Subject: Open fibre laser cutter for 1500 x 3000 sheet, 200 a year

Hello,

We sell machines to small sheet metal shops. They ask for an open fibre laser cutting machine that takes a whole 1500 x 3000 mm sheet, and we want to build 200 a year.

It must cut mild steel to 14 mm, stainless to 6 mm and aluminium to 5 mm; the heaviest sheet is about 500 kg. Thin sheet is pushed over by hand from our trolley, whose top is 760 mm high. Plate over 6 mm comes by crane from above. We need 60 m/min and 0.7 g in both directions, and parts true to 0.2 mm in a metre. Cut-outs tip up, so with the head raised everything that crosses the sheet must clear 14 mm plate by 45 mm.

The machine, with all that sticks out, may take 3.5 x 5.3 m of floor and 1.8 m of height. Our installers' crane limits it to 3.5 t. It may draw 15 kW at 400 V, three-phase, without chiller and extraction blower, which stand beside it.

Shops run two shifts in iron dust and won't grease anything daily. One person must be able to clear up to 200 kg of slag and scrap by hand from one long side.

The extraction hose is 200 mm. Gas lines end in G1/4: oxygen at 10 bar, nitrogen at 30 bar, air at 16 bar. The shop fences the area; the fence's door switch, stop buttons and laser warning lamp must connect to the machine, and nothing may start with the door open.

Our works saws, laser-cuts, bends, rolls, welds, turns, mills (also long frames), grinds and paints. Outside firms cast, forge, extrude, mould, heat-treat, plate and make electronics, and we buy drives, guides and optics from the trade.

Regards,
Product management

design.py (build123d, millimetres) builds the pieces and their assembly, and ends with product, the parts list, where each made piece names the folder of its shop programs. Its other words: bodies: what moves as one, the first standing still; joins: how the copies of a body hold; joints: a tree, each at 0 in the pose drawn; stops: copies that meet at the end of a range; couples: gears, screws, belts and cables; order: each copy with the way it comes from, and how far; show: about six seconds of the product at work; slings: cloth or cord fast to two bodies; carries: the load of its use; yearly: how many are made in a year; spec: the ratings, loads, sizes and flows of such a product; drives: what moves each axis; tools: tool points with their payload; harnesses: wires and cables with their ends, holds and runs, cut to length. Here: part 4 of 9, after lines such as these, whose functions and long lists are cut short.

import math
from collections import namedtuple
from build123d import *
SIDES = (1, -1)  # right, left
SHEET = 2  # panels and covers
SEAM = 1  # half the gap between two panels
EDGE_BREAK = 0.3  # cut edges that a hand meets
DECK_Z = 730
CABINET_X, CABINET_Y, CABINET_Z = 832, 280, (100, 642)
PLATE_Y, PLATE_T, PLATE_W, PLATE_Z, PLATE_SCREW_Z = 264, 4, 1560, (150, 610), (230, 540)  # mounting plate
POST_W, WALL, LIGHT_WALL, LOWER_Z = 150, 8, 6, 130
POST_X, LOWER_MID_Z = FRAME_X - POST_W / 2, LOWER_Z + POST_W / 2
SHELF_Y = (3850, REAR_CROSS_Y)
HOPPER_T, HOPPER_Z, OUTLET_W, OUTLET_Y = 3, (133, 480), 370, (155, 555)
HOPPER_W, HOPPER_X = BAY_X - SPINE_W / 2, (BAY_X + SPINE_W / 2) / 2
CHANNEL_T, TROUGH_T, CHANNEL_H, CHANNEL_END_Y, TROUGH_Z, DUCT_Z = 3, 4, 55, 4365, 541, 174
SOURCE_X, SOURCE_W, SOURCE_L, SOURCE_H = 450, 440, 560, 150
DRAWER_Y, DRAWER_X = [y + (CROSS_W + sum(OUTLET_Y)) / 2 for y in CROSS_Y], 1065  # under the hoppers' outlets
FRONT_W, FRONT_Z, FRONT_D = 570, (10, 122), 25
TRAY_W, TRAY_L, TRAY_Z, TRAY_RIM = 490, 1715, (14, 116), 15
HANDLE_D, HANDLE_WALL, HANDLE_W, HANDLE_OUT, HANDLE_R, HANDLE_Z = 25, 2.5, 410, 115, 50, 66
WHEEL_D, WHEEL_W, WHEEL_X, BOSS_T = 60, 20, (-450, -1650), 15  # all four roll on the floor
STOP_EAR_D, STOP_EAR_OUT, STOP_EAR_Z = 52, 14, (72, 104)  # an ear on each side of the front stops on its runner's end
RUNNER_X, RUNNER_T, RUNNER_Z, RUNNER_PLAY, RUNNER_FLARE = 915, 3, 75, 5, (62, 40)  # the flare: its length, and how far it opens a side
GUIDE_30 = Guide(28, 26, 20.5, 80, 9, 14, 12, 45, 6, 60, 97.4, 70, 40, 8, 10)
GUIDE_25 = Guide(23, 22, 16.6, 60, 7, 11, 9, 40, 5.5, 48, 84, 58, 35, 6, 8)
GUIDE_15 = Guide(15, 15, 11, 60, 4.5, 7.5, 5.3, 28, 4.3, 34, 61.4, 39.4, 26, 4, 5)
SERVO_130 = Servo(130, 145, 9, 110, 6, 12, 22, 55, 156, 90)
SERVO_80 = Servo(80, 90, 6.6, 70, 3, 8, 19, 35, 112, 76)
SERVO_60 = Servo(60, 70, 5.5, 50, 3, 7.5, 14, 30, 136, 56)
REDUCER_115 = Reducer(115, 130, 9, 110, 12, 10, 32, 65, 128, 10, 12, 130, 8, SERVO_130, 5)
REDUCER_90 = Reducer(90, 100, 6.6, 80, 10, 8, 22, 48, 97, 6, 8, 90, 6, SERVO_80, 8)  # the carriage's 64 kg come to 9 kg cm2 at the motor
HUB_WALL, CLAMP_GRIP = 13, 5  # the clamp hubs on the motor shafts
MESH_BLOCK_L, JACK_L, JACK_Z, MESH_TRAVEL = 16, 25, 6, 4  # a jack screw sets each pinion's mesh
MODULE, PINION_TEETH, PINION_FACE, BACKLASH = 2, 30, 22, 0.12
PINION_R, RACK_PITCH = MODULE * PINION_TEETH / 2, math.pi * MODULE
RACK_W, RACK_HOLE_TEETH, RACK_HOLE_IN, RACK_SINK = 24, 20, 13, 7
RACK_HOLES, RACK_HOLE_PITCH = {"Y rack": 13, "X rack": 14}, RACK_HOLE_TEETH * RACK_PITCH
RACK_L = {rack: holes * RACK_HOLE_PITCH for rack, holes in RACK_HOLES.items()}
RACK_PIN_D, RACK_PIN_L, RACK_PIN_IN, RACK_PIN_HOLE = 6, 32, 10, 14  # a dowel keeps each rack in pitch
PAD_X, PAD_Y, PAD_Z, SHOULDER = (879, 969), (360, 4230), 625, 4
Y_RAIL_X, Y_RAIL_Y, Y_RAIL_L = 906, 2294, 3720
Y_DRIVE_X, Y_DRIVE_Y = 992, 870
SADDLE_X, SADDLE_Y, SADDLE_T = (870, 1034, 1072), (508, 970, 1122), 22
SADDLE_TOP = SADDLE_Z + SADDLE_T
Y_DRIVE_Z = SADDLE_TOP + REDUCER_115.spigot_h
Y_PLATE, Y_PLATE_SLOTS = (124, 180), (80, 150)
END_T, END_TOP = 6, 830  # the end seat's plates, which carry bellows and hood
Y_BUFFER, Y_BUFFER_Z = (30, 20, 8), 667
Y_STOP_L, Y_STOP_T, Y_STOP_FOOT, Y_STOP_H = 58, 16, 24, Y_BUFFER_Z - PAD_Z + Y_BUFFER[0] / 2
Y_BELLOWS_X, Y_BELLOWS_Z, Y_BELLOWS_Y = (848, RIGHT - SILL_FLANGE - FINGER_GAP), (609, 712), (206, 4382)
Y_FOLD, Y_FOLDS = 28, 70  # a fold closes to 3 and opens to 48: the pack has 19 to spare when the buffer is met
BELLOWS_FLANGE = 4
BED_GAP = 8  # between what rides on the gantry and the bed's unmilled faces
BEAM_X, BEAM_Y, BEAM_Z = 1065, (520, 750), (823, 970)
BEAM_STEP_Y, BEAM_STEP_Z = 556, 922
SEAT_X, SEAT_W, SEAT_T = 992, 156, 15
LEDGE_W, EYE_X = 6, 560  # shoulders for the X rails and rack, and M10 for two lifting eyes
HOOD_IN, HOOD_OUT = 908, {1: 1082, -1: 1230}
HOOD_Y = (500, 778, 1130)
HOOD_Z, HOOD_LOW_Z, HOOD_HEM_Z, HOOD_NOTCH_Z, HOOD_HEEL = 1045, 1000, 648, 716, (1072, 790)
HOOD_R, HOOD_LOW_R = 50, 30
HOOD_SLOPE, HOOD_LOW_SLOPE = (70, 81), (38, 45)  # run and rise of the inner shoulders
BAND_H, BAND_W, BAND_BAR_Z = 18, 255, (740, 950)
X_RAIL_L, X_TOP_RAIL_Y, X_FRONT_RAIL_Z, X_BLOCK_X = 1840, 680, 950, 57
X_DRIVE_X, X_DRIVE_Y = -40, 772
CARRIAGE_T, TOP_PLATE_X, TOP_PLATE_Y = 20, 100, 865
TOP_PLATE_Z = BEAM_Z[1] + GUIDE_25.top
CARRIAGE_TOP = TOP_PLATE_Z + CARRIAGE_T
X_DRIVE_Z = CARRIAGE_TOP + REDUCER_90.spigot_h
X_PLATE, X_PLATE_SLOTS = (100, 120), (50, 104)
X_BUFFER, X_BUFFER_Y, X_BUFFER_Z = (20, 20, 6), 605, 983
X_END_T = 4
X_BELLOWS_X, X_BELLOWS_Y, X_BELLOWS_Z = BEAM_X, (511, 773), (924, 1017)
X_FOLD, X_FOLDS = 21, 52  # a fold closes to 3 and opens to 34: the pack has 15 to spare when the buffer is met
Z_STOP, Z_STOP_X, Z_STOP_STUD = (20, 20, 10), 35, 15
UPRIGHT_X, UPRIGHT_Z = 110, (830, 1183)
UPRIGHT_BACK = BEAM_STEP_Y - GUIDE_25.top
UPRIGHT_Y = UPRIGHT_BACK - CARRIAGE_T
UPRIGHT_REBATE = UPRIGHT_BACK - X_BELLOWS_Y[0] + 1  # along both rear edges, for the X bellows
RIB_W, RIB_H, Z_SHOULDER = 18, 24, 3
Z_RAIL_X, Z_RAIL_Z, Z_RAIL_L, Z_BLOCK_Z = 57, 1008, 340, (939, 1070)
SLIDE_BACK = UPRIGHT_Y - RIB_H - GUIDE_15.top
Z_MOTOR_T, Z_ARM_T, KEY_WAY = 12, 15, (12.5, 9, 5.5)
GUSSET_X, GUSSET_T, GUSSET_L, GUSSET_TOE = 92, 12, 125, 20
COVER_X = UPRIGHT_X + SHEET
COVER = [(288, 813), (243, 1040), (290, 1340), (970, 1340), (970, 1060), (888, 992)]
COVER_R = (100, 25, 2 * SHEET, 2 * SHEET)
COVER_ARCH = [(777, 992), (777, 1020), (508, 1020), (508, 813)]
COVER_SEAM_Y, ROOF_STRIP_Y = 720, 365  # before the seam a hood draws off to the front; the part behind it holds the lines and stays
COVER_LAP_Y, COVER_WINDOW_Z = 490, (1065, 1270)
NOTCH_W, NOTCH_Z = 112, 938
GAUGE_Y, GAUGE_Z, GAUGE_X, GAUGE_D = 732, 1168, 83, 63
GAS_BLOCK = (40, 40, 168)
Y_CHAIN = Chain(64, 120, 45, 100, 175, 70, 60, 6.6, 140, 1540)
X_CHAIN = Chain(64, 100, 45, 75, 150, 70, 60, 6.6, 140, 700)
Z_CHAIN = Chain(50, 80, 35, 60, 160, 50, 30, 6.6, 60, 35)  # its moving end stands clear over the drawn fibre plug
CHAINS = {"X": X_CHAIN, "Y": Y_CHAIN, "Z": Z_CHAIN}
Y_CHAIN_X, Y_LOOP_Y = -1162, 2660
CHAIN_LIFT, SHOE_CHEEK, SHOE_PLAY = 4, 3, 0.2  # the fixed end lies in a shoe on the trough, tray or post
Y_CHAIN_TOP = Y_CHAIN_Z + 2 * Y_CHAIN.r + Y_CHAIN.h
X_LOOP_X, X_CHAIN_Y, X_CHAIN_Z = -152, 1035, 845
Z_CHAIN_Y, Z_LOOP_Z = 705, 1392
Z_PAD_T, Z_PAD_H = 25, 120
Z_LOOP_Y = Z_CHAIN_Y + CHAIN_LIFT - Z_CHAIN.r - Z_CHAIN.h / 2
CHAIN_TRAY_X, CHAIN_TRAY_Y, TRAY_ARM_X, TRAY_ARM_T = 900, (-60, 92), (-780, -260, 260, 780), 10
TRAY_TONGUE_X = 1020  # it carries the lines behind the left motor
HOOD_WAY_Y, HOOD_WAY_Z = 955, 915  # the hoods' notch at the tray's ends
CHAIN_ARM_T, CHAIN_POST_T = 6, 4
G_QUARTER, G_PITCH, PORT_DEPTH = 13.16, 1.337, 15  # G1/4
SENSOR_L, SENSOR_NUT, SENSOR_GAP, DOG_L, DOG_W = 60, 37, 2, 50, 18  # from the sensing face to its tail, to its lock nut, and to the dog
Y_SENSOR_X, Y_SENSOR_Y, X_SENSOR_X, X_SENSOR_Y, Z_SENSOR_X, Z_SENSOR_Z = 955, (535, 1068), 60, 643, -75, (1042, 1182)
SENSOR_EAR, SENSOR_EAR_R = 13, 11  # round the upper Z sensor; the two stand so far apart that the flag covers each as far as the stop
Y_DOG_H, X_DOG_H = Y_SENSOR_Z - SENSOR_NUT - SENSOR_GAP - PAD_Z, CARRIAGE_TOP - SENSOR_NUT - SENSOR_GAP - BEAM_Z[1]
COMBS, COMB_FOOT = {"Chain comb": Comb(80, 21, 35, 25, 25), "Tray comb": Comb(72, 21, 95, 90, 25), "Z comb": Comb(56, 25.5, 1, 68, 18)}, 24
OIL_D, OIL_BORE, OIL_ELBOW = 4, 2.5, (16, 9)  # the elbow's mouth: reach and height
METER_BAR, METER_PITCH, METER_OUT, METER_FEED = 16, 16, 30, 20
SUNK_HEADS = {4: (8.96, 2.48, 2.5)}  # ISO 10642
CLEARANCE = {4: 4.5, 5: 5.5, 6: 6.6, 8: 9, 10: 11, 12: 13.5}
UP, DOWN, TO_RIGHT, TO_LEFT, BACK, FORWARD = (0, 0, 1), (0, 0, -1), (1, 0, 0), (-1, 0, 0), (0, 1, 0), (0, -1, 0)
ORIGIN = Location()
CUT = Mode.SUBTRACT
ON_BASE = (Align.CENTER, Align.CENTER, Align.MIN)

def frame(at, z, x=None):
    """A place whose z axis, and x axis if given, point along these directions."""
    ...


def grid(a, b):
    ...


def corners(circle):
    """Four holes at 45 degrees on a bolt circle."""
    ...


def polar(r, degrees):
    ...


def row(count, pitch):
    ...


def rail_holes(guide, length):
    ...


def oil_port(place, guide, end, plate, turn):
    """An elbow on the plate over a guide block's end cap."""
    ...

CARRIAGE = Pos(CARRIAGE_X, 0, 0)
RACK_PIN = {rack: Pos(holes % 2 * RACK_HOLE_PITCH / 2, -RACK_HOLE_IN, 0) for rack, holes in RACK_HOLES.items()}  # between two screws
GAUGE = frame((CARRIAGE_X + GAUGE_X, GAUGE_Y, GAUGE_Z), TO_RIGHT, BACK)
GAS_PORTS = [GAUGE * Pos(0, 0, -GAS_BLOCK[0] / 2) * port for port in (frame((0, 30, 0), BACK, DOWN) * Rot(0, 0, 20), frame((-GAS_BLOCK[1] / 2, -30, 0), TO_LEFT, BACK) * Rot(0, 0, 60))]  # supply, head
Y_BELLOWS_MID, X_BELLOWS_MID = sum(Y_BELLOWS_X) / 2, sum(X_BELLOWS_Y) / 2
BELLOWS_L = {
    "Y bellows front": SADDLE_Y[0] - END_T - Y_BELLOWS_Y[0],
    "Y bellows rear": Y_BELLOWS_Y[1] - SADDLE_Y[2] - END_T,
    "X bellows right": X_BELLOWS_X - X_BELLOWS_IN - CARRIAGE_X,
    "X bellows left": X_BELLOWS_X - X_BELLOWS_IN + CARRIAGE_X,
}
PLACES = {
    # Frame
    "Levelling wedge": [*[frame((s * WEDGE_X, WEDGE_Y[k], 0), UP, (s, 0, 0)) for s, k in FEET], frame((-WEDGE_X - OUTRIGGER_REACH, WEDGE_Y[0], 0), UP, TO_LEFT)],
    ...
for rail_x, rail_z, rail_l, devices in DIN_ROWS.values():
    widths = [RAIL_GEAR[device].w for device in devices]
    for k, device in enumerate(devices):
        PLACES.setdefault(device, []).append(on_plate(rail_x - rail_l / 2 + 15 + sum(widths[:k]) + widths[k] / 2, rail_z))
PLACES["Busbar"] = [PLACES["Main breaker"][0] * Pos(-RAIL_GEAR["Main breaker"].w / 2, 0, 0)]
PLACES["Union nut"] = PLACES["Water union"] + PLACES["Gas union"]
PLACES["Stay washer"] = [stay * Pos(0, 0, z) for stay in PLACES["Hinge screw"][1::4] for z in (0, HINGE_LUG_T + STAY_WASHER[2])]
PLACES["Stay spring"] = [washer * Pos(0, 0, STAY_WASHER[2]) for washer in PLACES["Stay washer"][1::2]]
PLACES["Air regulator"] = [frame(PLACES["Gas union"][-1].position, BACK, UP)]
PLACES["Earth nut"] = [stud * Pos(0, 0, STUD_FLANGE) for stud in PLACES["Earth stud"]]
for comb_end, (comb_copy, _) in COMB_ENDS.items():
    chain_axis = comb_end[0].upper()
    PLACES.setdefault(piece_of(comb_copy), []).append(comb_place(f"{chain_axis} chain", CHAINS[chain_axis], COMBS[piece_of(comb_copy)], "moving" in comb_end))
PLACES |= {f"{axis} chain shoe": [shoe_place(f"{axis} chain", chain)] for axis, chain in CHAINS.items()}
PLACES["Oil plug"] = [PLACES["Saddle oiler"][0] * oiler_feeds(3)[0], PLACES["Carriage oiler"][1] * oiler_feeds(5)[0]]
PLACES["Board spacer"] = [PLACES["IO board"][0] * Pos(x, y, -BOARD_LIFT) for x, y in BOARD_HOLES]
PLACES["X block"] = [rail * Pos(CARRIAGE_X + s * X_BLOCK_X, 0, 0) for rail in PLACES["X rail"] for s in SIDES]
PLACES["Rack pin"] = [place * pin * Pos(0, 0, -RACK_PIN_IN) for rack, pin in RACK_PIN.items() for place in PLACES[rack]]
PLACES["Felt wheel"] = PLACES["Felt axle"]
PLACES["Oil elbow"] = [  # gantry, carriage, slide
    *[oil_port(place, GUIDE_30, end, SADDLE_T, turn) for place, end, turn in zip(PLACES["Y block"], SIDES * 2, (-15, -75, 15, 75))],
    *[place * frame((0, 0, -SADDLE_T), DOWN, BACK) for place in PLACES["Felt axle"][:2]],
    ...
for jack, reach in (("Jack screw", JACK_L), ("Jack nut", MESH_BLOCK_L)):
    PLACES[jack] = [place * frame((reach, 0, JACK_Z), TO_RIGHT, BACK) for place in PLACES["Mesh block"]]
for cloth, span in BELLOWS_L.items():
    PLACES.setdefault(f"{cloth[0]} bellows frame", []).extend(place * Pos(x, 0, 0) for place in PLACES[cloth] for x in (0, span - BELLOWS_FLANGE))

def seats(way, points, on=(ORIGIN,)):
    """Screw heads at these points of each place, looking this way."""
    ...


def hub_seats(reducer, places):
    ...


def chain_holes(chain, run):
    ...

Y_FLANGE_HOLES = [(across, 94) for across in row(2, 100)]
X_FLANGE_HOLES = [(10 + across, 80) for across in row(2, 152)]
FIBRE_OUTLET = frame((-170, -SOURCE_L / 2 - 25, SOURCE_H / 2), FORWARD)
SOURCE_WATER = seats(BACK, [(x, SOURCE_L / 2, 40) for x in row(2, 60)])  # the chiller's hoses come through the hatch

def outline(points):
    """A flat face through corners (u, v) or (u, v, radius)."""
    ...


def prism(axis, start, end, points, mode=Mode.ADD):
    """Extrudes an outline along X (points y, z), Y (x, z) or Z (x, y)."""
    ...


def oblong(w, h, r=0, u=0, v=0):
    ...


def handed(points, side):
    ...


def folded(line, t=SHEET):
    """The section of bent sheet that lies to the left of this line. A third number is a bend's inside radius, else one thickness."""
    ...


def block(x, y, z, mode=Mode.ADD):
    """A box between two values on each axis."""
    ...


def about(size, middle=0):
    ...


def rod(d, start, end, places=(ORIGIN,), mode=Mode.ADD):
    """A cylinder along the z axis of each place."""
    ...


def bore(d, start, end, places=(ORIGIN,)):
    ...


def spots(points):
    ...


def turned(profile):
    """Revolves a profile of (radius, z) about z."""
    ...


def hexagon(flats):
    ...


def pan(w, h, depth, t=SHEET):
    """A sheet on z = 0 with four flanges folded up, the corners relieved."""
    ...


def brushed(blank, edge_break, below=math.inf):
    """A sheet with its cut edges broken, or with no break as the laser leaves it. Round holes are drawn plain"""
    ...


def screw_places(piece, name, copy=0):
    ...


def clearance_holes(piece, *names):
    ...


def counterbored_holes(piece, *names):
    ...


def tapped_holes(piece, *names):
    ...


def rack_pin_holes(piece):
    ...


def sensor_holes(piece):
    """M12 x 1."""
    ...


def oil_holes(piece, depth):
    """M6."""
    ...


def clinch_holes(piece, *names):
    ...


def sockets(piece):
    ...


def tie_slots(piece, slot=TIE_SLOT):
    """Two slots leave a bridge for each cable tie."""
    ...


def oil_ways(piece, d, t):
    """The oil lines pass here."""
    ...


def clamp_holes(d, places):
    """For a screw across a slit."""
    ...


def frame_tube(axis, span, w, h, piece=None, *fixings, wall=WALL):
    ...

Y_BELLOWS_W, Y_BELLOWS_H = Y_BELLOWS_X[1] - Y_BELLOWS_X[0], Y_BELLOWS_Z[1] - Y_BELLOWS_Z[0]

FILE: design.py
def make_mounting_plate():
    with BuildPart() as part:
        prism("Y", 0, PLATE_T, oblong(PLATE_W, PLATE_Z[1] - PLATE_Z[0], 5, 0, sum(PLATE_Z) / 2))
        clearance_holes("Mounting plate", "plate")
        tapped_holes("Mounting plate", "units", "device rails", "board", "ducts")
    return part.part


def ring(outer, inner, height):
    with BuildPart() as part:
        rod(outer, 0, height)
        bore(inner, 0, height)
    return part.part


def make_plate_spacer():
    return ring(18, CLEARANCE[8], CABINET_Y - SHEET - PLATE_Y - PLATE_T)


def make_laser_source():
    with BuildPart() as part:
        prism("Y", *about(SOURCE_L), oblong(SOURCE_W, SOURCE_H, 3, 0, SOURCE_H / 2))
        for y in about(SHELF_Y[1] - SHELF_Y[0]):
            prism("Z", 0, 4, oblong(SOURCE_W + 56, 40, 5, 0, y))
        rod(30, -25, 0, [FIBRE_OUTLET])
        rod(18, 0, 45, SOURCE_WATER)
        bore(G_QUARTER, 45 - PORT_DEPTH, 45, SOURCE_WATER)
        sockets("Laser source")
        clearance_holes("Laser source", "source")
    return part.part


# ---------------------------------------------------------------- Drawers


def make_drawer_runner(edge_break=EDGE_BREAK):
    """A roof over the drawer that keeps the room's air out of the hoppers. Its cheeks lead the tray and open at the mouth"""
    half, knee, (run, flare) = TRAY_W / 2 + RUNNER_PLAY, RUNNER_X + 18, RUNNER_FLARE
    mouth = folded([(RUNNER_X, half), (knee, half), (knee + run, half + flare), (DRAWER_X - STOP_EAR_D, half + flare)], RUNNER_T)
    roof = LOWER_Z - RUNNER_T
    with BuildPart() as part:
        prism("X", -POST_X, RUNNER_X, folded([(-half, RUNNER_Z), (-half, roof), (half, roof), (half, RUNNER_Z)], RUNNER_T))
        for side in SIDES:
            prism("Z", RUNNER_Z, TRAY_Z[1] - 6, [(x, side * y, r) for x, y, r in mouth])
            prism("Z", roof, LOWER_Z, oblong(OUTLET_W, OUTLET_Y[1] - OUTLET_Y[0], 3, side * HOPPER_X), CUT)
    return brushed(part.part, edge_break)


def make_drawer_tray():
    (low, high), half = TRAY_Z, TRAY_W / 2
    with BuildPart() as part:
        prism("X", -TRAY_L, -SHEET, folded([(TRAY_RIM - half, high), (-half, high), (-half, low), (half, low), (half, high), (half - TRAY_RIM, high)]))
    return part.part


def make_drawer_end():
    with BuildPart() as part:
        prism("X", -SHEET, 0, oblong(TRAY_W, TRAY_Z[1] - TRAY_Z[0], 2 * SHEET, 0, sum(TRAY_Z) / 2))
    return part.part


def make_drawer_front():
    ear = folded([(FRONT_W / 2, FRONT_D), (FRONT_W / 2, STOP_EAR_D - SHEET), (FRONT_W / 2 + STOP_EAR_OUT, STOP_EAR_D - SHEET)])
    with BuildPart() as part:
        pan(FRONT_W, FRONT_Z[1] - FRONT_Z[0], FRONT_D)
        for side in SIDES:
            prism("Y", *[z - sum(FRONT_Z) / 2 for z in STOP_EAR_Z], handed(ear, side))
    return part.part


def make_drawer_handle():
    with BuildPart() as part:
        with BuildLine() as path:
            FilletPolyline((0, -HANDLE_W / 2), (HANDLE_OUT, -HANDLE_W / 2), (HANDLE_OUT, HANDLE_W / 2), (0, HANDLE_W / 2), radius=HANDLE_R)
        with BuildSketch(Plane.YZ.shift_origin((0, -HANDLE_W / 2, 0))):
            Circle(HANDLE_D / 2)
            Circle(HANDLE_D / 2 - HANDLE_WALL, mode=CUT)
        sweep(path=path.line)
    return part.part


def make_axle_boss():
    return ring(25, 8, BOSS_T)  # M8


def make_drawer_wheel():
    width, r = WHEEL_W - 0.5, WHEEL_D / 2
    flank = [(5.1, 0), (11, 0), (13, 4), (r - 9, 4), (r - 7, 0), (r, 0, 3)]
    with BuildPart() as part:
        turned(flank + [(p[0], width - p[1], *p[2:]) for p in flank[::-1]])
    return part.part


# ---------------------------------------------------------------- Guides and drives


def rail_section(guide, play=0):
    w, waist, h = guide.w / 2 + play, guide.waist / 2 + play, guide.h
    half = [(w, -play), (w, 0.45 * h), (waist, 0.58 * h), (waist, 0.68 * h), (w, 0.8 * h), (w, 0.95 * h + play), (w - 0.05 * h, h + play)]
    return half + handed(half, -1)[::-1]


def guide_rail(guide, length):
    with BuildPart() as part:
        prism("X", *about(length), rail_section(guide))
        with Locations(*[(x, 0, guide.h) for x in rail_holes(guide, length)]):
            CounterBoreHole(guide.hole / 2, guide.head / 2, guide.sink, guide.h)
    return part.part


def guide_block(guide):
    with BuildPart() as part:
        block(about(guide.steel_l), about(guide.block_w), (guide.gap, guide.top))
        chamfer(part.edges().filter_by(Axis.X).group_by(Axis.Z)[-1], 0.8)
        block(about(guide.block_l), about(guide.block_w - 1.5), (guide.gap, guide.top - 2))  # end caps with wipers
        prism("X", *about(guide.block_l), rail_section(guide, 0.15), CUT)
        bore(guide.thread, guide.top - guide.deep, guide.top, spots(grid(guide.holes, guide.holes)))
        inlets = [oil_port(ORIGIN, guide, end, 0, 0) for end in SIDES]  # oil enters from above, through a seal ring
        rod(8, -2, 0, inlets)
        bore(OIL_BORE, guide.h - guide.top, 0, inlets)
    return part.part


def make_y_rail():
    return guide_rail(GUIDE_30, Y_RAIL_L)


def make_y_block():
    return guide_block(GUIDE_30)


def make_x_rail():
    return guide_rail(GUIDE_25, X_RAIL_L)


def make_x_block():
    return guide_block(GUIDE_25)


def make_z_rail():
    return guide_rail(GUIDE_15, Z_RAIL_L)


def make_z_block():
    return guide_block(GUIDE_15)


def toothed_rack(piece):
    """The pitch line lies on the x axis, the teeth point to +y, and both ends stop in the middle of a gap."""
    lean = math.tan(math.radians(20))
    flank = [(RACK_PITCH / 4 - v * lean, v) for v in (MODULE, -1.25 * MODULE)]
    teeth = [(x + u, v) for x in row(RACK_HOLES[piece] * RACK_HOLE_TEETH, RACK_PITCH) for u, v in handed(flank, -1)[::-1] + flank]
    back, root, half = MODULE - RACK_W, flank[1][1], RACK_L[piece] / 2
    with BuildPart() as part:
        prism("Z", 0, RACK_W, [(-half, back), (-half, root), *teeth, (half, root), (half, back)])
        with Locations(*[(x, -RACK_HOLE_IN, RACK_W) for x in row(RACK_HOLES[piece], RACK_HOLE_PITCH)]):
            CounterBoreHole(3.5, 5.5, RACK_SINK, RACK_W)
        bore(RACK_PIN_D, 0, RACK_W, [RACK_PIN[piece]])
    return part.part


def make_y_rack():
    return toothed_rack("Y rack")


def make_x_rack():
    return toothed_rack("X rack")


def gear_outline(teeth, backlash):
    pitch_r = MODULE * teeth / 2
    base, root, tip = pitch_r * math.cos(math.radians(20)), pitch_r - 1.25 * MODULE, pitch_r + MODULE

    def involute(r):
        return math.tan(math.acos(base / r)) - math.acos(base / r)

    def flank(r, tooth, side):
        half = (RACK_PITCH / 2 - backlash) / (2 * pitch_r) + involute(pitch_r) - involute(max(r, base))
        return polar(r, 360 * tooth / teeth + side * math.degrees(half))

    radii, edges = (base, (base + pitch_r) / 2, pitch_r, (pitch_r + tip) / 2, tip), []
    for k in range(teeth):
        for side in SIDES:
            edges.append(Edge.make_line(flank(root, k, side), flank(base, k, side)))
            edges += [Edge.make_three_point_arc(*[flank(r, k, side) for r in arc]) for arc in (radii[:3], radii[2:])]
        edges += [Edge.make_line(flank(tip, k, -1), flank(tip, k, 1)), Edge.make_line(flank(root, k, 1), flank(root, k + 1, -1))]
    return Face(Wire(edges))


def pinion(piece, reducer, drop, fixing):
    """About the reducer's flange; drop is the depth of the rack's foot under it."""
    end = drop - (RACK_W - PINION_FACE) / 2
    with BuildPart() as part:
        extrude(Plane.XY.offset(end - PINION_FACE) * gear_outline(PINION_TEETH, BACKLASH), amount=PINION_FACE, dir=UP)
        rod(reducer.d + 20, reducer.spigot_h + 2, end - PINION_FACE)
        bore(reducer.d, 0, reducer.shaft)
        block(about(reducer.key), (0, reducer.d / 2 + 0.3 * reducer.key + 0.5), (0, reducer.shaft), CUT)
        counterbored_holes(piece, fixing)
    return part.part


def make_y_pinion():
    return pinion("Y pinion", REDUCER_115, Y_DRIVE_Z - PAD_Z, "right pinion")


def make_x_pinion():
    return pinion("X pinion", REDUCER_90, X_DRIVE_Z - BEAM_Z[1], "x pinion")


def servo_case(piece, servo):
    stator = servo.length - 0.3 * servo.encoder
    with BuildPart() as part:
        block(about(servo.square), about(servo.square), (-stator, 0))
        chamfer(part.edges().filter_by(Axis.Z), 0.06 * servo.square)
        prism("Z", -servo.length, -stator, oblong(servo.encoder, servo.encoder, 8))
        bore(2 * servo.hole, -servo.length, -servo.flange, spots(corners(servo.circle)))
        bore(servo.hole, -servo.flange, 0, spots(corners(servo.circle)))
        rod(servo.spigot, 0, servo.spigot_h)
        sockets(piece)
        bore(servo.d + 0.2, -0.8 * servo.length, servo.spigot_h)
    return part.part


def servo_shaft(servo):
    with BuildPart() as part:
        rod(servo.d, -0.75 * servo.length, servo.shaft)
        chamfer(part.edges().group_by(Axis.Z)[-1], 0.8)
    return part.part


def make_y_motor():
    return servo_case("Y motor", SERVO_130)


def make_y_motor_shaft():
    return servo_shaft(SERVO_130)


def make_x_motor():
    return servo_case("X motor", SERVO_80)


def make_x_motor_shaft():
    return servo_shaft(SERVO_80)


def make_z_motor():
    return servo_case("Z motor", SERVO_60)


def make_z_motor_shaft():
    return servo_shaft(SERVO_60)


SUN_Z = -30  # where a reducer's sun shaft ends at its planet carrier


def reducer_case(reducer):
    back, servo = -reducer.length, reducer.servo
    with BuildPart() as part:
        block(about(reducer.square), about(reducer.square), (-reducer.flange, 0))
        block(about(reducer.plate), about(reducer.plate), (back, back + 2.5 * reducer.thread + 6))
        chamfer(part.edges().filter_by(Axis.Z), 0.05 * reducer.square)
        rod(reducer.circle - 2 * reducer.hole, back, 0)
        rod(reducer.spigot, 0, reducer.spigot_h)
        bore(reducer.hole, -reducer.flange, 0, spots(corners(reducer.circle)))
        bore(servo.spigot, back, back + 7)
        bore(reducer.thread, back, back + 2 * reducer.thread, spots(corners(servo.circle)))
        bore(servo.d + 2 * HUB_WALL + 1, back, back + servo.shaft + 8.2)
        bore(10, 0, reducer.plate, hub_seats(reducer, [ORIGIN]))  # the way to the clamp screw
        bore(reducer.d + 0.2, back, reducer.spigot_h)
    return part.part


def reducer_shaft(reducer):
    with BuildPart() as part:
        rod(reducer.d, SUN_Z, reducer.shaft)
        chamfer(part.edges().group_by(Axis.Z)[-1], 1)
        block(about(reducer.key), (0, reducer.d / 2 + 0.3 * reducer.key), (reducer.spigot_h + 6, reducer.shaft - 4))
        bore(reducer.tap, reducer.shaft - 2 * reducer.tap, reducer.shaft)
    return part.part


def reducer_hub(reducer):
    back, servo = -reducer.length, reducer.servo
    with BuildPart() as part:
        rod(servo.d + 2 * HUB_WALL, back + 8, back + servo.shaft + 8)
        rod(reducer.d, back + 8, SUN_Z - 0.2)
        bore(servo.d, back, back + servo.shaft + 2)
        block(about(1), (0, servo.d + HUB_WALL), (back, back + servo.shaft + 2), CUT)  # the clamp's slit
        clamp_holes(5, hub_seats(reducer, [ORIGIN]))
    return part.part


def make_y_reducer():
    return reducer_case(REDUCER_115)


def make_y_reducer_shaft():
    return reducer_shaft(REDUCER_115)


def make_y_reducer_hub():
    return reducer_hub(REDUCER_115)


def make_x_reducer():
    return reducer_case(REDUCER_90)


def make_x_reducer_shaft():
    return reducer_shaft(REDUCER_90)


def make_x_reducer_hub():
    return reducer_hub(REDUCER_90)


def reducer_plate(reducer, size, slots):
    """It slides in its slots to set the mesh"""
    with BuildPart() as part:
        with BuildSketch():
            RectangleRounded(*size, 5)
            Circle(reducer.spigot / 2, mode=CUT)  # planetary square mount
            with GridLocations(*slots, 2, 2):
                SlotCenterToCenter(MESH_TRAVEL, CLEARANCE[reducer.thread], mode=CUT)
            with PolarLocations(reducer.circle / 2, 4, 45):
                Circle(reducer.thread / 2, mode=CUT)
        extrude(amount=reducer.spigot_h)
    return part.part


def make_y_reducer_plate():
    return reducer_plate(REDUCER_115, Y_PLATE, Y_PLATE_SLOTS)


def make_x_reducer_plate():
    return reducer_plate(REDUCER_90, X_PLATE, X_PLATE_SLOTS)


def make_mesh_block():
    with BuildPart() as part:
        block((2, MESH_BLOCK_L), about(44), (0, 14))
        bore(6, 0, MESH_BLOCK_L, [frame((0, 0, JACK_Z), TO_RIGHT)])  # M6
        clearance_holes("Mesh block", "y mesh")
    return part.part


def buffer(d, height, thread, stud=10):
    with BuildPart() as part:
        turned([(0, -stud), (thread / 2, -stud), (thread / 2, 0), (d / 2, 0), (d / 2, height, 2), (0, height)])
    return part.part


def make_y_buffer():
    return buffer(*Y_BUFFER)


def make_buffer():
    return buffer(*X_BUFFER)


def make_z_stop_pin():
    return buffer(*Z_STOP, Z_STOP_STUD)


def make_y_stop():
    with BuildPart() as part:
        prism("X", *about(GUIDE_30.w), [(0, 0), (0, Y_STOP_H), (-Y_STOP_T, Y_STOP_H), (-Y_STOP_T, Y_STOP_FOOT, 6.5), (-Y_STOP_L, Y_STOP_FOOT), (-Y_STOP_L, 0)])
        bore(Y_BUFFER[2], 0, Y_STOP_T, [frame((0, 0, Y_BUFFER_Z - PAD_Z), FORWARD)])
        clearance_holes("Y stop", "y stops")
    return part.part


def make_x_stop():
    with BuildPart() as part:
        block((0, 30), about(54), (0, 24))
        bore(X_BUFFER[2], 0, 14, [frame((0, 0, X_BUFFER_Z - BEAM_Z[1]), TO_RIGHT)])
        counterbored_holes("X stop", "x stops")
    return part.part


def bellows_section(w, h, dent, wall):
    outer = [(w / 2 - dent, 0), (w / 2 - dent, h - dent)]
    inner = [(w / 2 - dent - wall, h - dent - wall), (w / 2 - dent - wall, 0)]
    return outer + handed(inner + outer, -1)[::-1] + inner


def bellows(piece, w, h, fold, folds, *_):
    """A U-shaped concertina along x, open below."""
    step, cloth = (BELLOWS_L[piece] - 2 * BELLOWS_FLANGE) / (2 * folds), 2.5
    with BuildPart() as part:
        pleats = [Plane.YZ.offset(BELLOWS_FLANGE + k * step) * outline(bellows_section(w, h, k % 2 * (fold - cloth), cloth)) for k in range(2 * folds + 1)]
        loft(pleats, ruled=True, clean=False)
    return part.part


def bellows_frame(w, h, fold, _, holes, thread, gap=0):
    with BuildPart() as part:
        prism("X", 0, BELLOWS_FLANGE, bellows_section(w, h, 0, fold - gap / 2))
        if gap:
            block((0, BELLOWS_FLANGE), about(w), (0, gap), CUT)
        bore(thread, 0, BELLOWS_FLANGE, seats(TO_RIGHT, [(0, y, z) for y, z in holes]))
    return part.part


Y_BELLOWS = (Y_BELLOWS_W, Y_BELLOWS_H, Y_FOLD, Y_FOLDS, Y_FLANGE_HOLES, 4)
X_BELLOWS = (X_BELLOWS_Y[1] - X_BELLOWS_Y[0], X_BELLOWS_Z[1] - X_BELLOWS_Z[0], X_FOLD, X_FOLDS, X_FLANGE_HOLES, 4)


def make_y_bellows_front():
    return bellows("Y bellows front", *Y_BELLOWS)


def make_y_bellows_rear():
    return bellows("Y bellows rear", *Y_BELLOWS)


def make_x_bellows_right():
    return bellows("X bellows right", *X_BELLOWS)


def make_x_bellows_left():
    return bellows("X bellows left", *X_BELLOWS)


def make_y_bellows_frame():
    return bellows_frame(*Y_BELLOWS, BED_GAP)


def make_x_bellows_frame():
    return bellows_frame(*X_BELLOWS)


def drag_chain(chain, held_inside=False):
    """Covered links. The loop's middle lies over the origin; the fixed run lies on z = 0, and both runs go to -x."""
    middle, cover, key_way = chain.r + chain.h / 2, (chain.h - chain.inner_h) / 2, 12

    def band(height):
        r = chain.r + height / 2
        return folded([(-chain.fixed - chain.bracket, middle - r), (r, middle - r, r - height), (r, middle + r, r - height), (-chain.moving - chain.bracket, middle + r)], height)

    bent = round(math.pi * chain.r / chain.pitch)
    pins = [Pos(0, 0, middle) * Rot(0, 180 * k / bent, 0) * Pos(0, 0, chain.r) for k in range(1, bent)]
    pins += [Pos(-x, 0, middle + z) for run, z in ((chain.fixed, -chain.r), (chain.moving, chain.r)) for x in range(0, run + 1, chain.pitch)]
    with BuildPart() as part:  # all links as one piece
        prism("Y", *about(chain.w), band(chain.h))
        prism("Y", *about(chain.inner_w), band(chain.inner_h), CUT)
        with Locations(*[pin * Pos(0, 0, z) for pin in pins for z in about(chain.h)]):  # seams between the links
            Box(2, chain.w, 4, mode=CUT)
        bore(0.4 * chain.h, -1, 0, seats(BACK, [(0, chain.w / 2, 0)], pins) + seats(FORWARD, [(0, -chain.w / 2, 0)], pins))
        for run, z, way, hole in ((chain.fixed, middle - chain.r, -1, key_way), (chain.moving, middle + chain.r, 1, chain.hole)):
            holes = seats((0, 0, -way if held_inside else way), [(x, y, z) for x, y in chain_holes(chain, run)])
            bore(hole, 0, chain.h / 2, holes)
            bore(key_way, -chain.h / 2, cover - chain.h / 2, holes)
    return part.part


def make_y_chain():
    return drag_chain(Y_CHAIN)


def make_x_chain():
    return drag_chain(X_CHAIN)


def make_z_chain():
    return drag_chain(Z_CHAIN, held_inside=True)


def chain_shoe(axis):
    """The chain's end bracket. It comes riveted to the last link; of the two rivets only the heads are drawn"""
    chain, (head, sink, _) = CHAINS[axis], SUNK_HEADS[4]
    half, inside, floor = chain.bracket / 2 - 5, chain.w + 2 * SHOE_PLAY, CHAIN_LIFT - SHOE_PLAY
    with BuildPart() as part:
        prism("Y", *about(inside + 2 * SHOE_CHEEK), [(-half, 0), (half, 0), (half, chain.h, min(15, half)), (-half, chain.h, min(15, half))])
        block(about(2 * half), about(inside), (floor, chain.h), CUT)
        rod(14, 0, 2, [frame((0, side * (inside / 2 + SHOE_CHEEK), CHAIN_LIFT + chain.h / 2), (0, side, 0)) for side in SIDES])
        with Locations(*screw_places(f"{axis} chain shoe", f"{axis.lower()} chain shoe")):
            CounterSinkHole(CLEARANCE[4] / 2, head / 2, floor + sink, 90)
    return part.part


def make_y_chain_shoe():
    return chain_shoe("Y")


def make_x_chain_shoe():
    return chain_shoe("X")


def make_z_chain_shoe():
    return chain_shoe("Z")


# ---------------------------------------------------------------- Gantry

PINION_WAY = 2 * (PINION_R + MODULE) + 10


def saddle(piece, side, *fixings):
    (inner, narrow, wide), (front, step, rear) = SADDLE_X, SADDLE_Y
    narrow = Y_BELLOWS_X[1] if side > 0 else narrow  # flush with the bellows where it passes the rear panel's ear
    with BuildPart() as part:
        prism("Z", 0, SADDLE_T, handed([(inner, front), (wide, front, 10), (wide, step, 10), (narrow, step, 12), (narrow, rear), (inner, rear)], side))
        bore(PINION_WAY, 0, SADDLE_T, [Pos(side * Y_DRIVE_X, Y_DRIVE_Y)])
        sensor_holes(piece)
        oil_holes(piece, SADDLE_T)
        clearance_holes(piece, "y blocks")  # square block 30
        tapped_holes(piece, "y plates", "y mesh", *fixings)
    return part.part


def make_saddle_right():
    return saddle("Saddle right", 1)


def make_saddle_left():
    return saddle("Saddle left", -1, "y chain arm")


def make_saddle_end():
    half, inner, top = Y_BELLOWS_W / 2, HOOD_IN + 2 * SHEET - Y_BELLOWS_MID, END_TOP - Y_BELLOWS_Z[0]
    arch, step = (PAD_X[1] - PAD_X[0]) / 2 + BED_GAP, Y_SENSOR_X - DOG_W - Y_BELLOWS_MID
    rail, cam = [PAD_Z + height + 3 - Y_BELLOWS_Z[0] for height in (GUIDE_30.h, Y_DOG_H)]
    under = [(-half, BED_GAP), (-arch, BED_GAP), (-arch, rail, 4), (step, rail, 4), (step, cam, 4), (arch, cam, 4), (arch, BED_GAP), (half, BED_GAP)]
    with BuildPart() as part:
        prism("Y", *about(END_T), [*under, (half, top, 5), (inner, top, 5), (inner, Y_BELLOWS_H, 3), (-half, Y_BELLOWS_H)])
        clearance_holes("Saddle end", "y bellows")
        tapped_holes("Saddle end", "hoods")
        bore(4, -METER_BAR - END_T, 0, screw_places("Saddle end", "saddle oilers", 1))  # M4, used on the rear ones
    return part.part


def make_pedestal():
    return frame_tube("Z", (0, BEAM_Z[0] - SEAT_T - SADDLE_TOP), 140, 80)


def dowel_holes(piece):
    bore(8, 0, 33, [PLACES[piece][0].inverse() * place for place in PLACES["Beam dowel"]])


def make_beam_seat():
    with BuildPart() as part:
        prism("Z", 0, SEAT_T, oblong(SEAT_W, BEAM_Y[1] - BEAM_Y[0], 5))
        bore(20, 0, SEAT_T)  # vents the pedestal
        clearance_holes("Beam seat", "beam")
        dowel_holes("Beam seat")
    return part.part


BEAM_W, BEAM_H = BEAM_Y[1] - BEAM_Y[0], BEAM_Z[1] - BEAM_Z[0]
BEAM_STEP = (BEAM_STEP_Y - BEAM_Y[0], BEAM_STEP_Z - BEAM_Z[0])
TOP_LEDGES = [y - BEAM_Y[0] for y in (X_DRIVE_Y - PINION_R + MODULE - RACK_W, X_TOP_RAIL_Y - GUIDE_25.w / 2)]  # the faces that rack and rail lie against
FRONT_LEDGE = X_FRONT_RAIL_Z - GUIDE_25.w / 2 - BEAM_Z[0]


def beam_outline(stock=0):
    """The extrusion has stock on its foot and on the seats of rails and rack."""
    top, front, shelf = BEAM_H + stock, BEAM_STEP[0] - stock, BEAM_STEP[1]
    ledge = [(stock, stock), (stock, SHOULDER), (-LEDGE_W, SHOULDER), (-LEDGE_W, stock)]
    upper = [(y + u, BEAM_H + v) for y in TOP_LEDGES for u, v in ledge]
    forward = [(BEAM_STEP[0] - v, FRONT_LEDGE + u) for u, v in ledge]
    return [(0, -stock), (BEAM_W, -stock), (BEAM_W, top), *upper, (front, top), *forward, (front, shelf), (0, shelf, 2)]


def beam_voids():
    """Round a cross-shaped web"""
    wall, rear, seat, boss_w, boss_h = 8, BEAM_W - 12, 20, 36, 30
    (web_front, web_rear), (web_low, web_high), (step_y, step_z) = about(6, 121), about(6, 69), BEAM_STEP
    voids = [
        [(wall, boss_h), (boss_w, boss_h), (boss_w, wall), (web_front, wall), (web_front, web_low), (wall, web_low)],
        [(web_rear, wall), (BEAM_W - boss_w, wall), (BEAM_W - boss_w, boss_h), (rear, boss_h), (rear, web_low), (web_rear, web_low)],
        [(wall, web_high), (web_front, web_high), (web_front, BEAM_H - seat), (step_y + seat, BEAM_H - seat), (step_y + seat, step_z - wall), (wall, step_z - wall)],
        [(web_rear, web_high), (rear, web_high), (rear, BEAM_H - seat), (web_rear, BEAM_H - seat)],
    ]
    return [[(*p, 5) for p in void] for void in voids]


def make_beam():
    with BuildPart() as part:
        prism("X", -BEAM_X, BEAM_X, beam_outline())
        for void in beam_voids():
            prism("X", -BEAM_X, BEAM_X, void, CUT)
        bore(10, BEAM_H - 25, BEAM_H, spots([(side * EYE_X, 105) for side in SIDES]))
        tapped_holes("Beam", "beam", "x rails", "x rack", "x stops", "x dogs", "x anchor feet", "tray arms")  # rail bed 25
        rack_pin_holes("Beam")
        dowel_holes("Beam")
    return part.part


def make_x_bellows_anchor():
    with BuildPart() as part:
        prism("X", 0, X_END_T, [(-95, -22, 4), (95, -22, 4), (95, X_BELLOWS_Z[1] - BEAM_Z[1], 4), (-95, X_BELLOWS_Z[1] - BEAM_Z[1], 4)])
        clearance_holes("X bellows anchor", "x anchors", "x anchor feet")
    return part.part


def make_tray_arm():
    with BuildPart() as part:
        prism("X", *about(60), folded([(0, 68), (0, -TRAY_ARM_T, 2 * TRAY_ARM_T), (X_CHAIN_Y + CHAIN_TRAY_Y[1] - BEAM_Y[1], -TRAY_ARM_T)], TRAY_ARM_T))
        clearance_holes("Tray arm", "tray arms")
    return part.part


def make_chain_tray(edge_break=EDGE_BREAK):
    front, rear = CHAIN_TRAY_Y
    with BuildPart() as part:
        prism("X", -CHAIN_TRAY_X, CHAIN_TRAY_X, folded([(front, CHANNEL_H), (front, 0), (rear, 0), (rear, CHANNEL_H)], CHANNEL_T))
        prism("Z", 0, CHANNEL_T, oblong(2 * (TRAY_TONGUE_X - CHAIN_TRAY_X), 76, 8, -CHAIN_TRAY_X, -14))
        clinch_holes("Chain tray", "x fixed comb", "x chain shoe")
        tie_slots("Chain tray")
    return brushed(part.part, edge_break)


def make_tray_end():
    with BuildPart() as part:  # it closes the hood's notch under the tray
        block(about(CHANNEL_T), (HOOD_WAY_Y - X_CHAIN_Y, CHAIN_TRAY_Y[1]), (DECK_Z + 6 + CHANNEL_T - X_CHAIN_Z, 0))
    return part.part


def make_y_chain_arm():
    top, reach = Y_CHAIN_TOP - SADDLE_TOP, Y_CHAIN_X - Y_CHAIN.inner_w / 2 - 3 + SADDLE_X[1]
    with BuildPart() as part:
        prism("Y", *about(55), folded([(reach, top), (0, top, 8), (0, 0, 8), (60, 0)], CHAIN_ARM_T))
        prism("Z", top, top + CHAIN_ARM_T, oblong(COMBS["Chain comb"].w, 110, 5, Y_CHAIN_X + SADDLE_X[1], -55))
        tapped_holes("Y chain arm", "y chain", "y moving comb", "gantry earth")
        clearance_holes("Y chain arm", "y chain arm")
    return part.part


HAND = {1: "right", -1: "left"}
HOOD_SHOULDER = [(HOOD_IN + HOOD_SLOPE[0], HOOD_Z), (HOOD_IN, HOOD_Z - HOOD_SLOPE[1])]
HOOD_LOW_SHOULDER = [(HOOD_IN + HOOD_LOW_SLOPE[0], HOOD_LOW_Z), (HOOD_IN, HOOD_LOW_Z - HOOD_LOW_SLOPE[1])]


def hood_front(side):
    out, notch = HOOD_OUT[side], Y_BELLOWS_X[1] + 3
    points = [(HOOD_IN, HOOD_NOTCH_Z), (notch, HOOD_NOTCH_Z), (notch, HOOD_HEM_Z), (out, HOOD_HEM_Z), (out, HOOD_Z, HOOD_R), *HOOD_SHOULDER]
    with BuildPart() as part:
        prism("Y", HOOD_Y[0], HOOD_Y[0] + SHEET, handed(points, side))
        clearance_holes(f"Hood front {HAND[side]}", "hoods")
    return part.part


def hood(side):
    out, (crest, _) = HOOD_OUT[side], HOOD_SHOULDER
    drop = HOOD_Z - X_BELLOWS_Z[1] - 6  # it ends over the X bellows
    line = [(out, HOOD_HEM_Z), (out, HOOD_Z, HOOD_R - SHEET), crest, (crest[0] - drop * HOOD_SLOPE[0] / HOOD_SLOPE[1], HOOD_Z - drop)]
    with BuildPart() as part:
        prism("Y", HOOD_Y[0] + SHEET, HOOD_Y[1] - SHEET, handed(folded(line), side))
        clearance_holes(f"Hood {HAND[side]}", "bands")
    return part.part


def hood_step(side):
    out = HOOD_OUT[side]
    with BuildPart() as part:
        prism("Y", HOOD_Y[1] - SHEET, HOOD_Y[1], handed([(HOOD_IN, END_TOP), (out, END_TOP), (out, HOOD_Z, HOOD_R), *HOOD_SHOULDER], side))
        if side < 0:  # the fibre's loop passes here
            prism("Y", HOOD_Y[1] - SHEET, HOOD_Y[1], oblong(60, 2 * (Y_CHAIN_TOP - END_TOP), 20, LANE_X["media"], END_TOP), CUT)
    return part.part


def motor_hood(side):
    out, end = HOOD_OUT[side], HOOD_Y[2] - SHEET
    line = [(out, HOOD_HEM_Z), (out, HOOD_LOW_Z, HOOD_LOW_R - SHEET), *HOOD_LOW_SHOULDER, (HOOD_IN, HOOD_NOTCH_Z)]
    with BuildPart() as part:
        prism("Y", HOOD_Y[1], end, handed(folded(line), side))
        prism("X", *about(4 * SHEET, side * out), [(HOOD_HEEL[0], HOOD_HEM_Z), (end, HOOD_HEM_Z), (end, HOOD_HEEL[1])], CUT)
        if side > 0:  # the way to the rack's oiler
            prism("Z", HOOD_LOW_Z - SHEET, HOOD_LOW_Z, oblong(36, 56, 8, 1025, 835), CUT)
            clinch_holes("Motor hood right", "oiling cover")
        prism("X", *about(2 * SHEET, side * HOOD_IN), [(HOOD_WAY_Y, HOOD_NOTCH_Z), (end, HOOD_NOTCH_Z), (end, HOOD_WAY_Z), (HOOD_WAY_Y, HOOD_WAY_Z, 10)], CUT)
    return part.part


def hood_back(side):
    out = HOOD_OUT[side]
    with BuildPart() as part:
        prism("Y", HOOD_Y[2] - SHEET, HOOD_Y[2], handed([(HOOD_IN, HOOD_HEEL[1]), (out, HOOD_HEEL[1]), (out, HOOD_LOW_Z, HOOD_LOW_R), *HOOD_LOW_SHOULDER], side))
        if side < 0:  # the Y chain enters here
            block((-out, Y_CHAIN_X + Y_CHAIN.w / 2 + 6), (HOOD_Y[2] - SHEET, HOOD_Y[2]), (HOOD_HEEL[1], Y_CHAIN_TOP + 6), CUT)
        clearance_holes(f"Hood back {HAND[side]}", "hoods")
    return part.part


BAND_CREST = (HOOD_SHOULDER[0][0] + 12, HOOD_Z + BAND_H)


def band(side):
    out = HOOD_OUT[side] + BAND_H
    line = [(out, HOOD_HEM_Z), (out, HOOD_Z + BAND_H, HOOD_R + BAND_H - SHEET), BAND_CREST, (HOOD_SHOULDER[0][0] + 1, HOOD_Z + 1.5)]
    with BuildPart() as part:
        prism("Y", HOOD_Y[0] + SHEET, HOOD_Y[0] + BAND_W - SHEET, handed(folded(line), side))
    return part.part


def band_rib(side):
    inner, out = HOOD_OUT[side], HOOD_OUT[side] + BAND_H
    with BuildPart() as part:
        prism("Y", 0, SHEET, handed([(inner, HOOD_HEM_Z), (out, HOOD_HEM_Z), (out, HOOD_Z + BAND_H, HOOD_R + BAND_H), BAND_CREST, HOOD_SHOULDER[0], (inner, HOOD_Z, HOOD_R)], side))
    return part.part


def make_hood_front_right():
    return hood_front(1)


def make_hood_front_left():
    return hood_front(-1)

def make_hood_right():
    return hood(1)


def make_hood_left():
    return hood(-1)


def make_hood_step_right():
    return hood_step(1)


def make_hood_step_left():
    return hood_step(-1)


def make_motor_hood_right():
    return motor_hood(1)


def make_motor_hood_left():
    return motor_hood(-1)


def make_hood_back_right():
    return hood_back(1)


def make_hood_back_left():
    return hood_back(-1)


def make_band_right():
    return band(1)


def make_band_left():
    return band(-1)


def make_band_rib_right():
    return band_rib(1)


def make_band_rib_left():
    return band_rib(-1)


def make_band_bar():
    with BuildPart() as part:
        Box(BAND_W - 55, 25, BAND_H - SHEET, align=ON_BASE)
        bore(5, -BAND_H, 0, screw_places("Band bar", "bands"))  # M5
    return part.part


def make_oiling_cover():
    out = HOOD_OUT[1]
    with BuildPart() as part:
        prism("Y", HOOD_Y[1] + 2, HOOD_Y[1] + 112, folded([(out - 85, HOOD_LOW_Z), (out, HOOD_LOW_Z, HOOD_LOW_R), (out, HOOD_LOW_Z - 42)]))
        clearance_holes("Oiling cover", "oiling cover")
    return part.part


# ---------------------------------------------------------------- Carriage


def upright_outline():
    """An ear beside the motor plate carries the upper limit sensor"""
    (foot, top), side, ear = UPRIGHT_Z, Z_SENSOR_X + SENSOR_EAR, Z_SENSOR_Z[1] + SENSOR_EAR
    return [(-UPRIGHT_X, foot), (UPRIGHT_X, foot), (UPRIGHT_X, top), (side, top, SENSOR_EAR_R), (side, ear), (-UPRIGHT_X, ear)]


def make_upright_plate():
    span = (UPRIGHT_Z[0], Z_SENSOR_Z[1] + SENSOR_EAR)
    with BuildPart() as part:
        block(about(2 * UPRIGHT_X), (UPRIGHT_Y, UPRIGHT_BACK - UPRIGHT_REBATE), span)
        block(about(2 * TOP_PLATE_X), (UPRIGHT_Y, UPRIGHT_BACK), span)
        for x in about(2 * Z_RAIL_X):  # rail bed 15
            block(about(RIB_W, x), (UPRIGHT_Y - RIB_H, UPRIGHT_Y), span)
        block(about(Z_SHOULDER, Z_RAIL_X + (GUIDE_15.w + Z_SHOULDER) / 2), (UPRIGHT_Y - RIB_H - Z_SHOULDER, UPRIGHT_Y), span)  # the right rail lies against it
        prism("Y", SLIDE_BACK, UPRIGHT_BACK, upright_outline(), Mode.INTERSECT)
        sensor_holes("Upright plate")
        oil_holes("Upright plate", CARRIAGE_T)
        oil_ways("Upright plate", 9, CARRIAGE_T)
        counterbored_holes("Upright plate", "x blocks", "upright")
        tapped_holes("Upright plate", "z rails", "supports", "z motor plate", "cover", "head hood")
        bore(Z_STOP[2], -CARRIAGE_T, 0, [CARRIAGE.inverse() * place for place in PLACES["Z stop pin"]])
    return part.part


def make_top_plate():
    with BuildPart() as part:
        block(about(2 * TOP_PLATE_X), (UPRIGHT_BACK, TOP_PLATE_Y), (TOP_PLATE_Z, CARRIAGE_TOP))
        bore(PINION_WAY, TOP_PLATE_Z, CARRIAGE_TOP, [Pos(X_DRIVE_X, X_DRIVE_Y)])
        sensor_holes("Top plate")
        oil_holes("Top plate", CARRIAGE_T)
        counterbored_holes("Top plate", "x blocks", "gussets", "gas block")  # square block 25
        tapped_holes("Top plate", "upright", "carriage ends", "cover bar", "x plate", "x mesh", "z chain post", "pinion guard", "carriage earth")
    return part.part


def make_gusset():
    with BuildPart() as part:
        prism("X", *about(GUSSET_T), [(0, 0), (GUSSET_L, 0), (GUSSET_L, GUSSET_TOE), (GUSSET_TOE, GUSSET_L), (0, GUSSET_L)])
        tapped_holes("Gusset", "upright", "gussets")
    return part.part


def make_carriage_end():
    (front, rear), (low, high) = X_BELLOWS_Y, X_BELLOWS_Z
    arch, (near, far), tongue = high - X_FOLD, (BEAM_STEP_Y + 6, X_BUFFER_Y + 25), BEAM_Z[1] + 3
    under = [(front + X_FOLD, low), (front + X_FOLD, arch), (near, arch), (near, tongue), (far, tongue), (far, arch), (rear - X_FOLD, arch), (rear - X_FOLD, low)]
    with BuildPart() as part:  # takes the bellows, and its tongue the buffer
        prism("X", 0, X_END_T, [(front, low), *under, (rear, low), (rear, CARRIAGE_TOP), (front, CARRIAGE_TOP)])
        clearance_holes("Carriage end", "carriage ends", "x bellows")
    return part.part


def make_cover_bar():
    with BuildPart() as part:
        Box(2 * UPRIGHT_X, 20, 20, align=ON_BASE)
        bore(8, 0, 30, [PLACES["Cover bar"][0].inverse() * PLACES["Jack nut"][2]])  # for the jack screw's key
        clearance_holes("Cover bar", "cover bar")
        tapped_holes("Cover bar", "cover")
    return part.part


def make_gas_block():
    ports = [PLACES["Gas block"][0].inverse() * port for port in (GAUGE, *GAS_PORTS)]
    with BuildPart() as part:
        Box(*GAS_BLOCK, align=ON_BASE)
        bore(G_QUARTER, -PORT_DEPTH, 0, ports)
        for port, (d, depth) in zip(ports, ((4, 20), (6, 64), (5, 20))):
            bore(d, -depth, 0, [port])
        tapped_holes("Gas block", "gas block")
    return part.part


def make_gauge():
    with BuildPart() as part:
        turned([(0, -11), (G_QUARTER / 2, -11), (G_QUARTER / 2, 8), (GAUGE_D / 2, 8), (GAUGE_D / 2, 31.5), (GAUGE_D / 2 + 3, 31.5), (GAUGE_D / 2 + 3, 37, 2), (GAUGE_D / 2 - 1, 37), (GAUGE_D / 2 - 1, 34), (1, 34), (1, 36.5), (0, 36.5)])
        prism("Z", 0, 8, hexagon(17))  # for the spanner
    return part.part


def make_gauge_dial():
    with BuildPart() as part:
        rod(GAUGE_D - 2, 34, 35)
        bore(2.4, 34, 35)
        with Locations((0, 0, 35)):
            with PolarLocations(GAUGE_D / 2 - 6, 9, -45, 270, endpoint=True):
                Box(5, 0.8, 0.6, mode=CUT)
    return part.part


def make_gauge_pointer():
    with BuildPart() as part:
        prism("Z", 35, 36, [polar(22, 225), polar(1.5, 315), polar(9, 45), polar(1.5, 135)])
        rod(6, 35, 36.5)
        bore(2, 35, 36.5)
    return part.part


def make_z_chain_post():
    with BuildPart() as part:
        prism("X", *about(70), folded([(-50, 0), (0, 0), (0, Z_LOOP_Z - Z_CHAIN.fixed - CARRIAGE_TOP - 5)], CHAIN_POST_T))
        clearance_holes("Z chain post", "z chain post")
        tapped_holes("Z chain post", "carriage oiler", "z fixed comb", "z chain shoe")
    return part.part


COVER_CORNERS, COVER_BENDS = [[(*p, r - t) for p, r in zip(COVER[1:], COVER_R)] for t in (0, SHEET)]


def make_head_hood():
    top = COVER[2][1]
    with BuildPart() as part:
        prism("X", -UPRIGHT_X, UPRIGHT_X, folded([COVER[0], *COVER_BENDS[:2], (COVER_SEAM_Y - SEAM, top)][::-1]))
        (foot_y, foot_z), (knee_y, knee_z) = COVER[:2]
        chin = Plane(origin=(0, foot_y, foot_z), x_dir=TO_RIGHT, z_dir=(0, foot_z - knee_z, knee_y - foot_y))
        extrude(chin * outline(oblong(NOTCH_W, 2 * (NOTCH_Z - foot_z), 10)), amount=2 * SHEET, both=True, mode=CUT)  # the way to the window drawer
        prism("Z", top - SHEET, top, oblong(Z_CHAIN.w + 8, 2 * (COVER_SEAM_Y - Z_LOOP_Y + Z_CHAIN.r + Z_CHAIN.h / 2 + 5), 4, 0, COVER_SEAM_Y), CUT)  # open to the rear for the Z chain
        clinch_holes("Head hood", "roof strip")
    return part.part


def make_head_cover():
    with BuildPart() as part:
        prism("X", -UPRIGHT_X, UPRIGHT_X, folded([(COVER_SEAM_Y + SEAM, COVER[2][1]), *COVER_BENDS[2:], COVER[-1]][::-1]))
        clearance_holes("Head cover", "x chain arm")
    return part.part


def make_roof_strip(edge_break=EDGE_BREAK):
    """It slides in from the right and closes the roof between the Z chain's legs."""
    gap, beside = Z_CHAIN.r - Z_CHAIN.h / 2, Z_CHAIN.w / 2 + 6
    front, rear, first, last = Z_PAD_T + Z_ARM_T + 4 - gap, gap - 10, ROOF_STRIP_Y - Z_LOOP_Y, COVER_SEAM_Y - SEAM - Z_LOOP_Y
    corners = [(-COVER_X, front), (beside, front), (beside, first), (COVER_X, first), (COVER_X, last), (beside, last), (beside, rear), (-COVER_X, rear)]
    with BuildPart() as part:
        prism("Z", 0, SHEET, [(*corner, 4) for corner in corners])
        clearance_holes("Roof strip", "roof strip")
    return brushed(part.part, edge_break)


def make_head_hood_side(edge_break=EDGE_BREAK):
    (sill, lintel), seam, jamb = COVER_WINDOW_Z, COVER_SEAM_Y - SEAM, UPRIGHT_BACK + 14
    rear = [(seam, COVER[2][1]), (seam, lintel), (jamb, lintel, 10), (jamb, sill + 2 * SEAM), (COVER_LAP_Y, sill + 2 * SEAM), (COVER_LAP_Y, COVER_ARCH[2][1])]
    window = [(335, 875), (300, 1041), (335, lintel), (460, lintel), (460, 875)]
    with BuildPart() as part:
        prism("X", 0, SHEET, [COVER[0], *COVER_CORNERS[:2], *rear, *COVER_ARCH[2:]])
        prism("X", 0, SHEET, [(*p, 10) for p in window], CUT)
        clearance_holes("Head hood side", "head hood")
        clinch_holes("Head hood side", "hood panels")
    return brushed(part.part, edge_break)
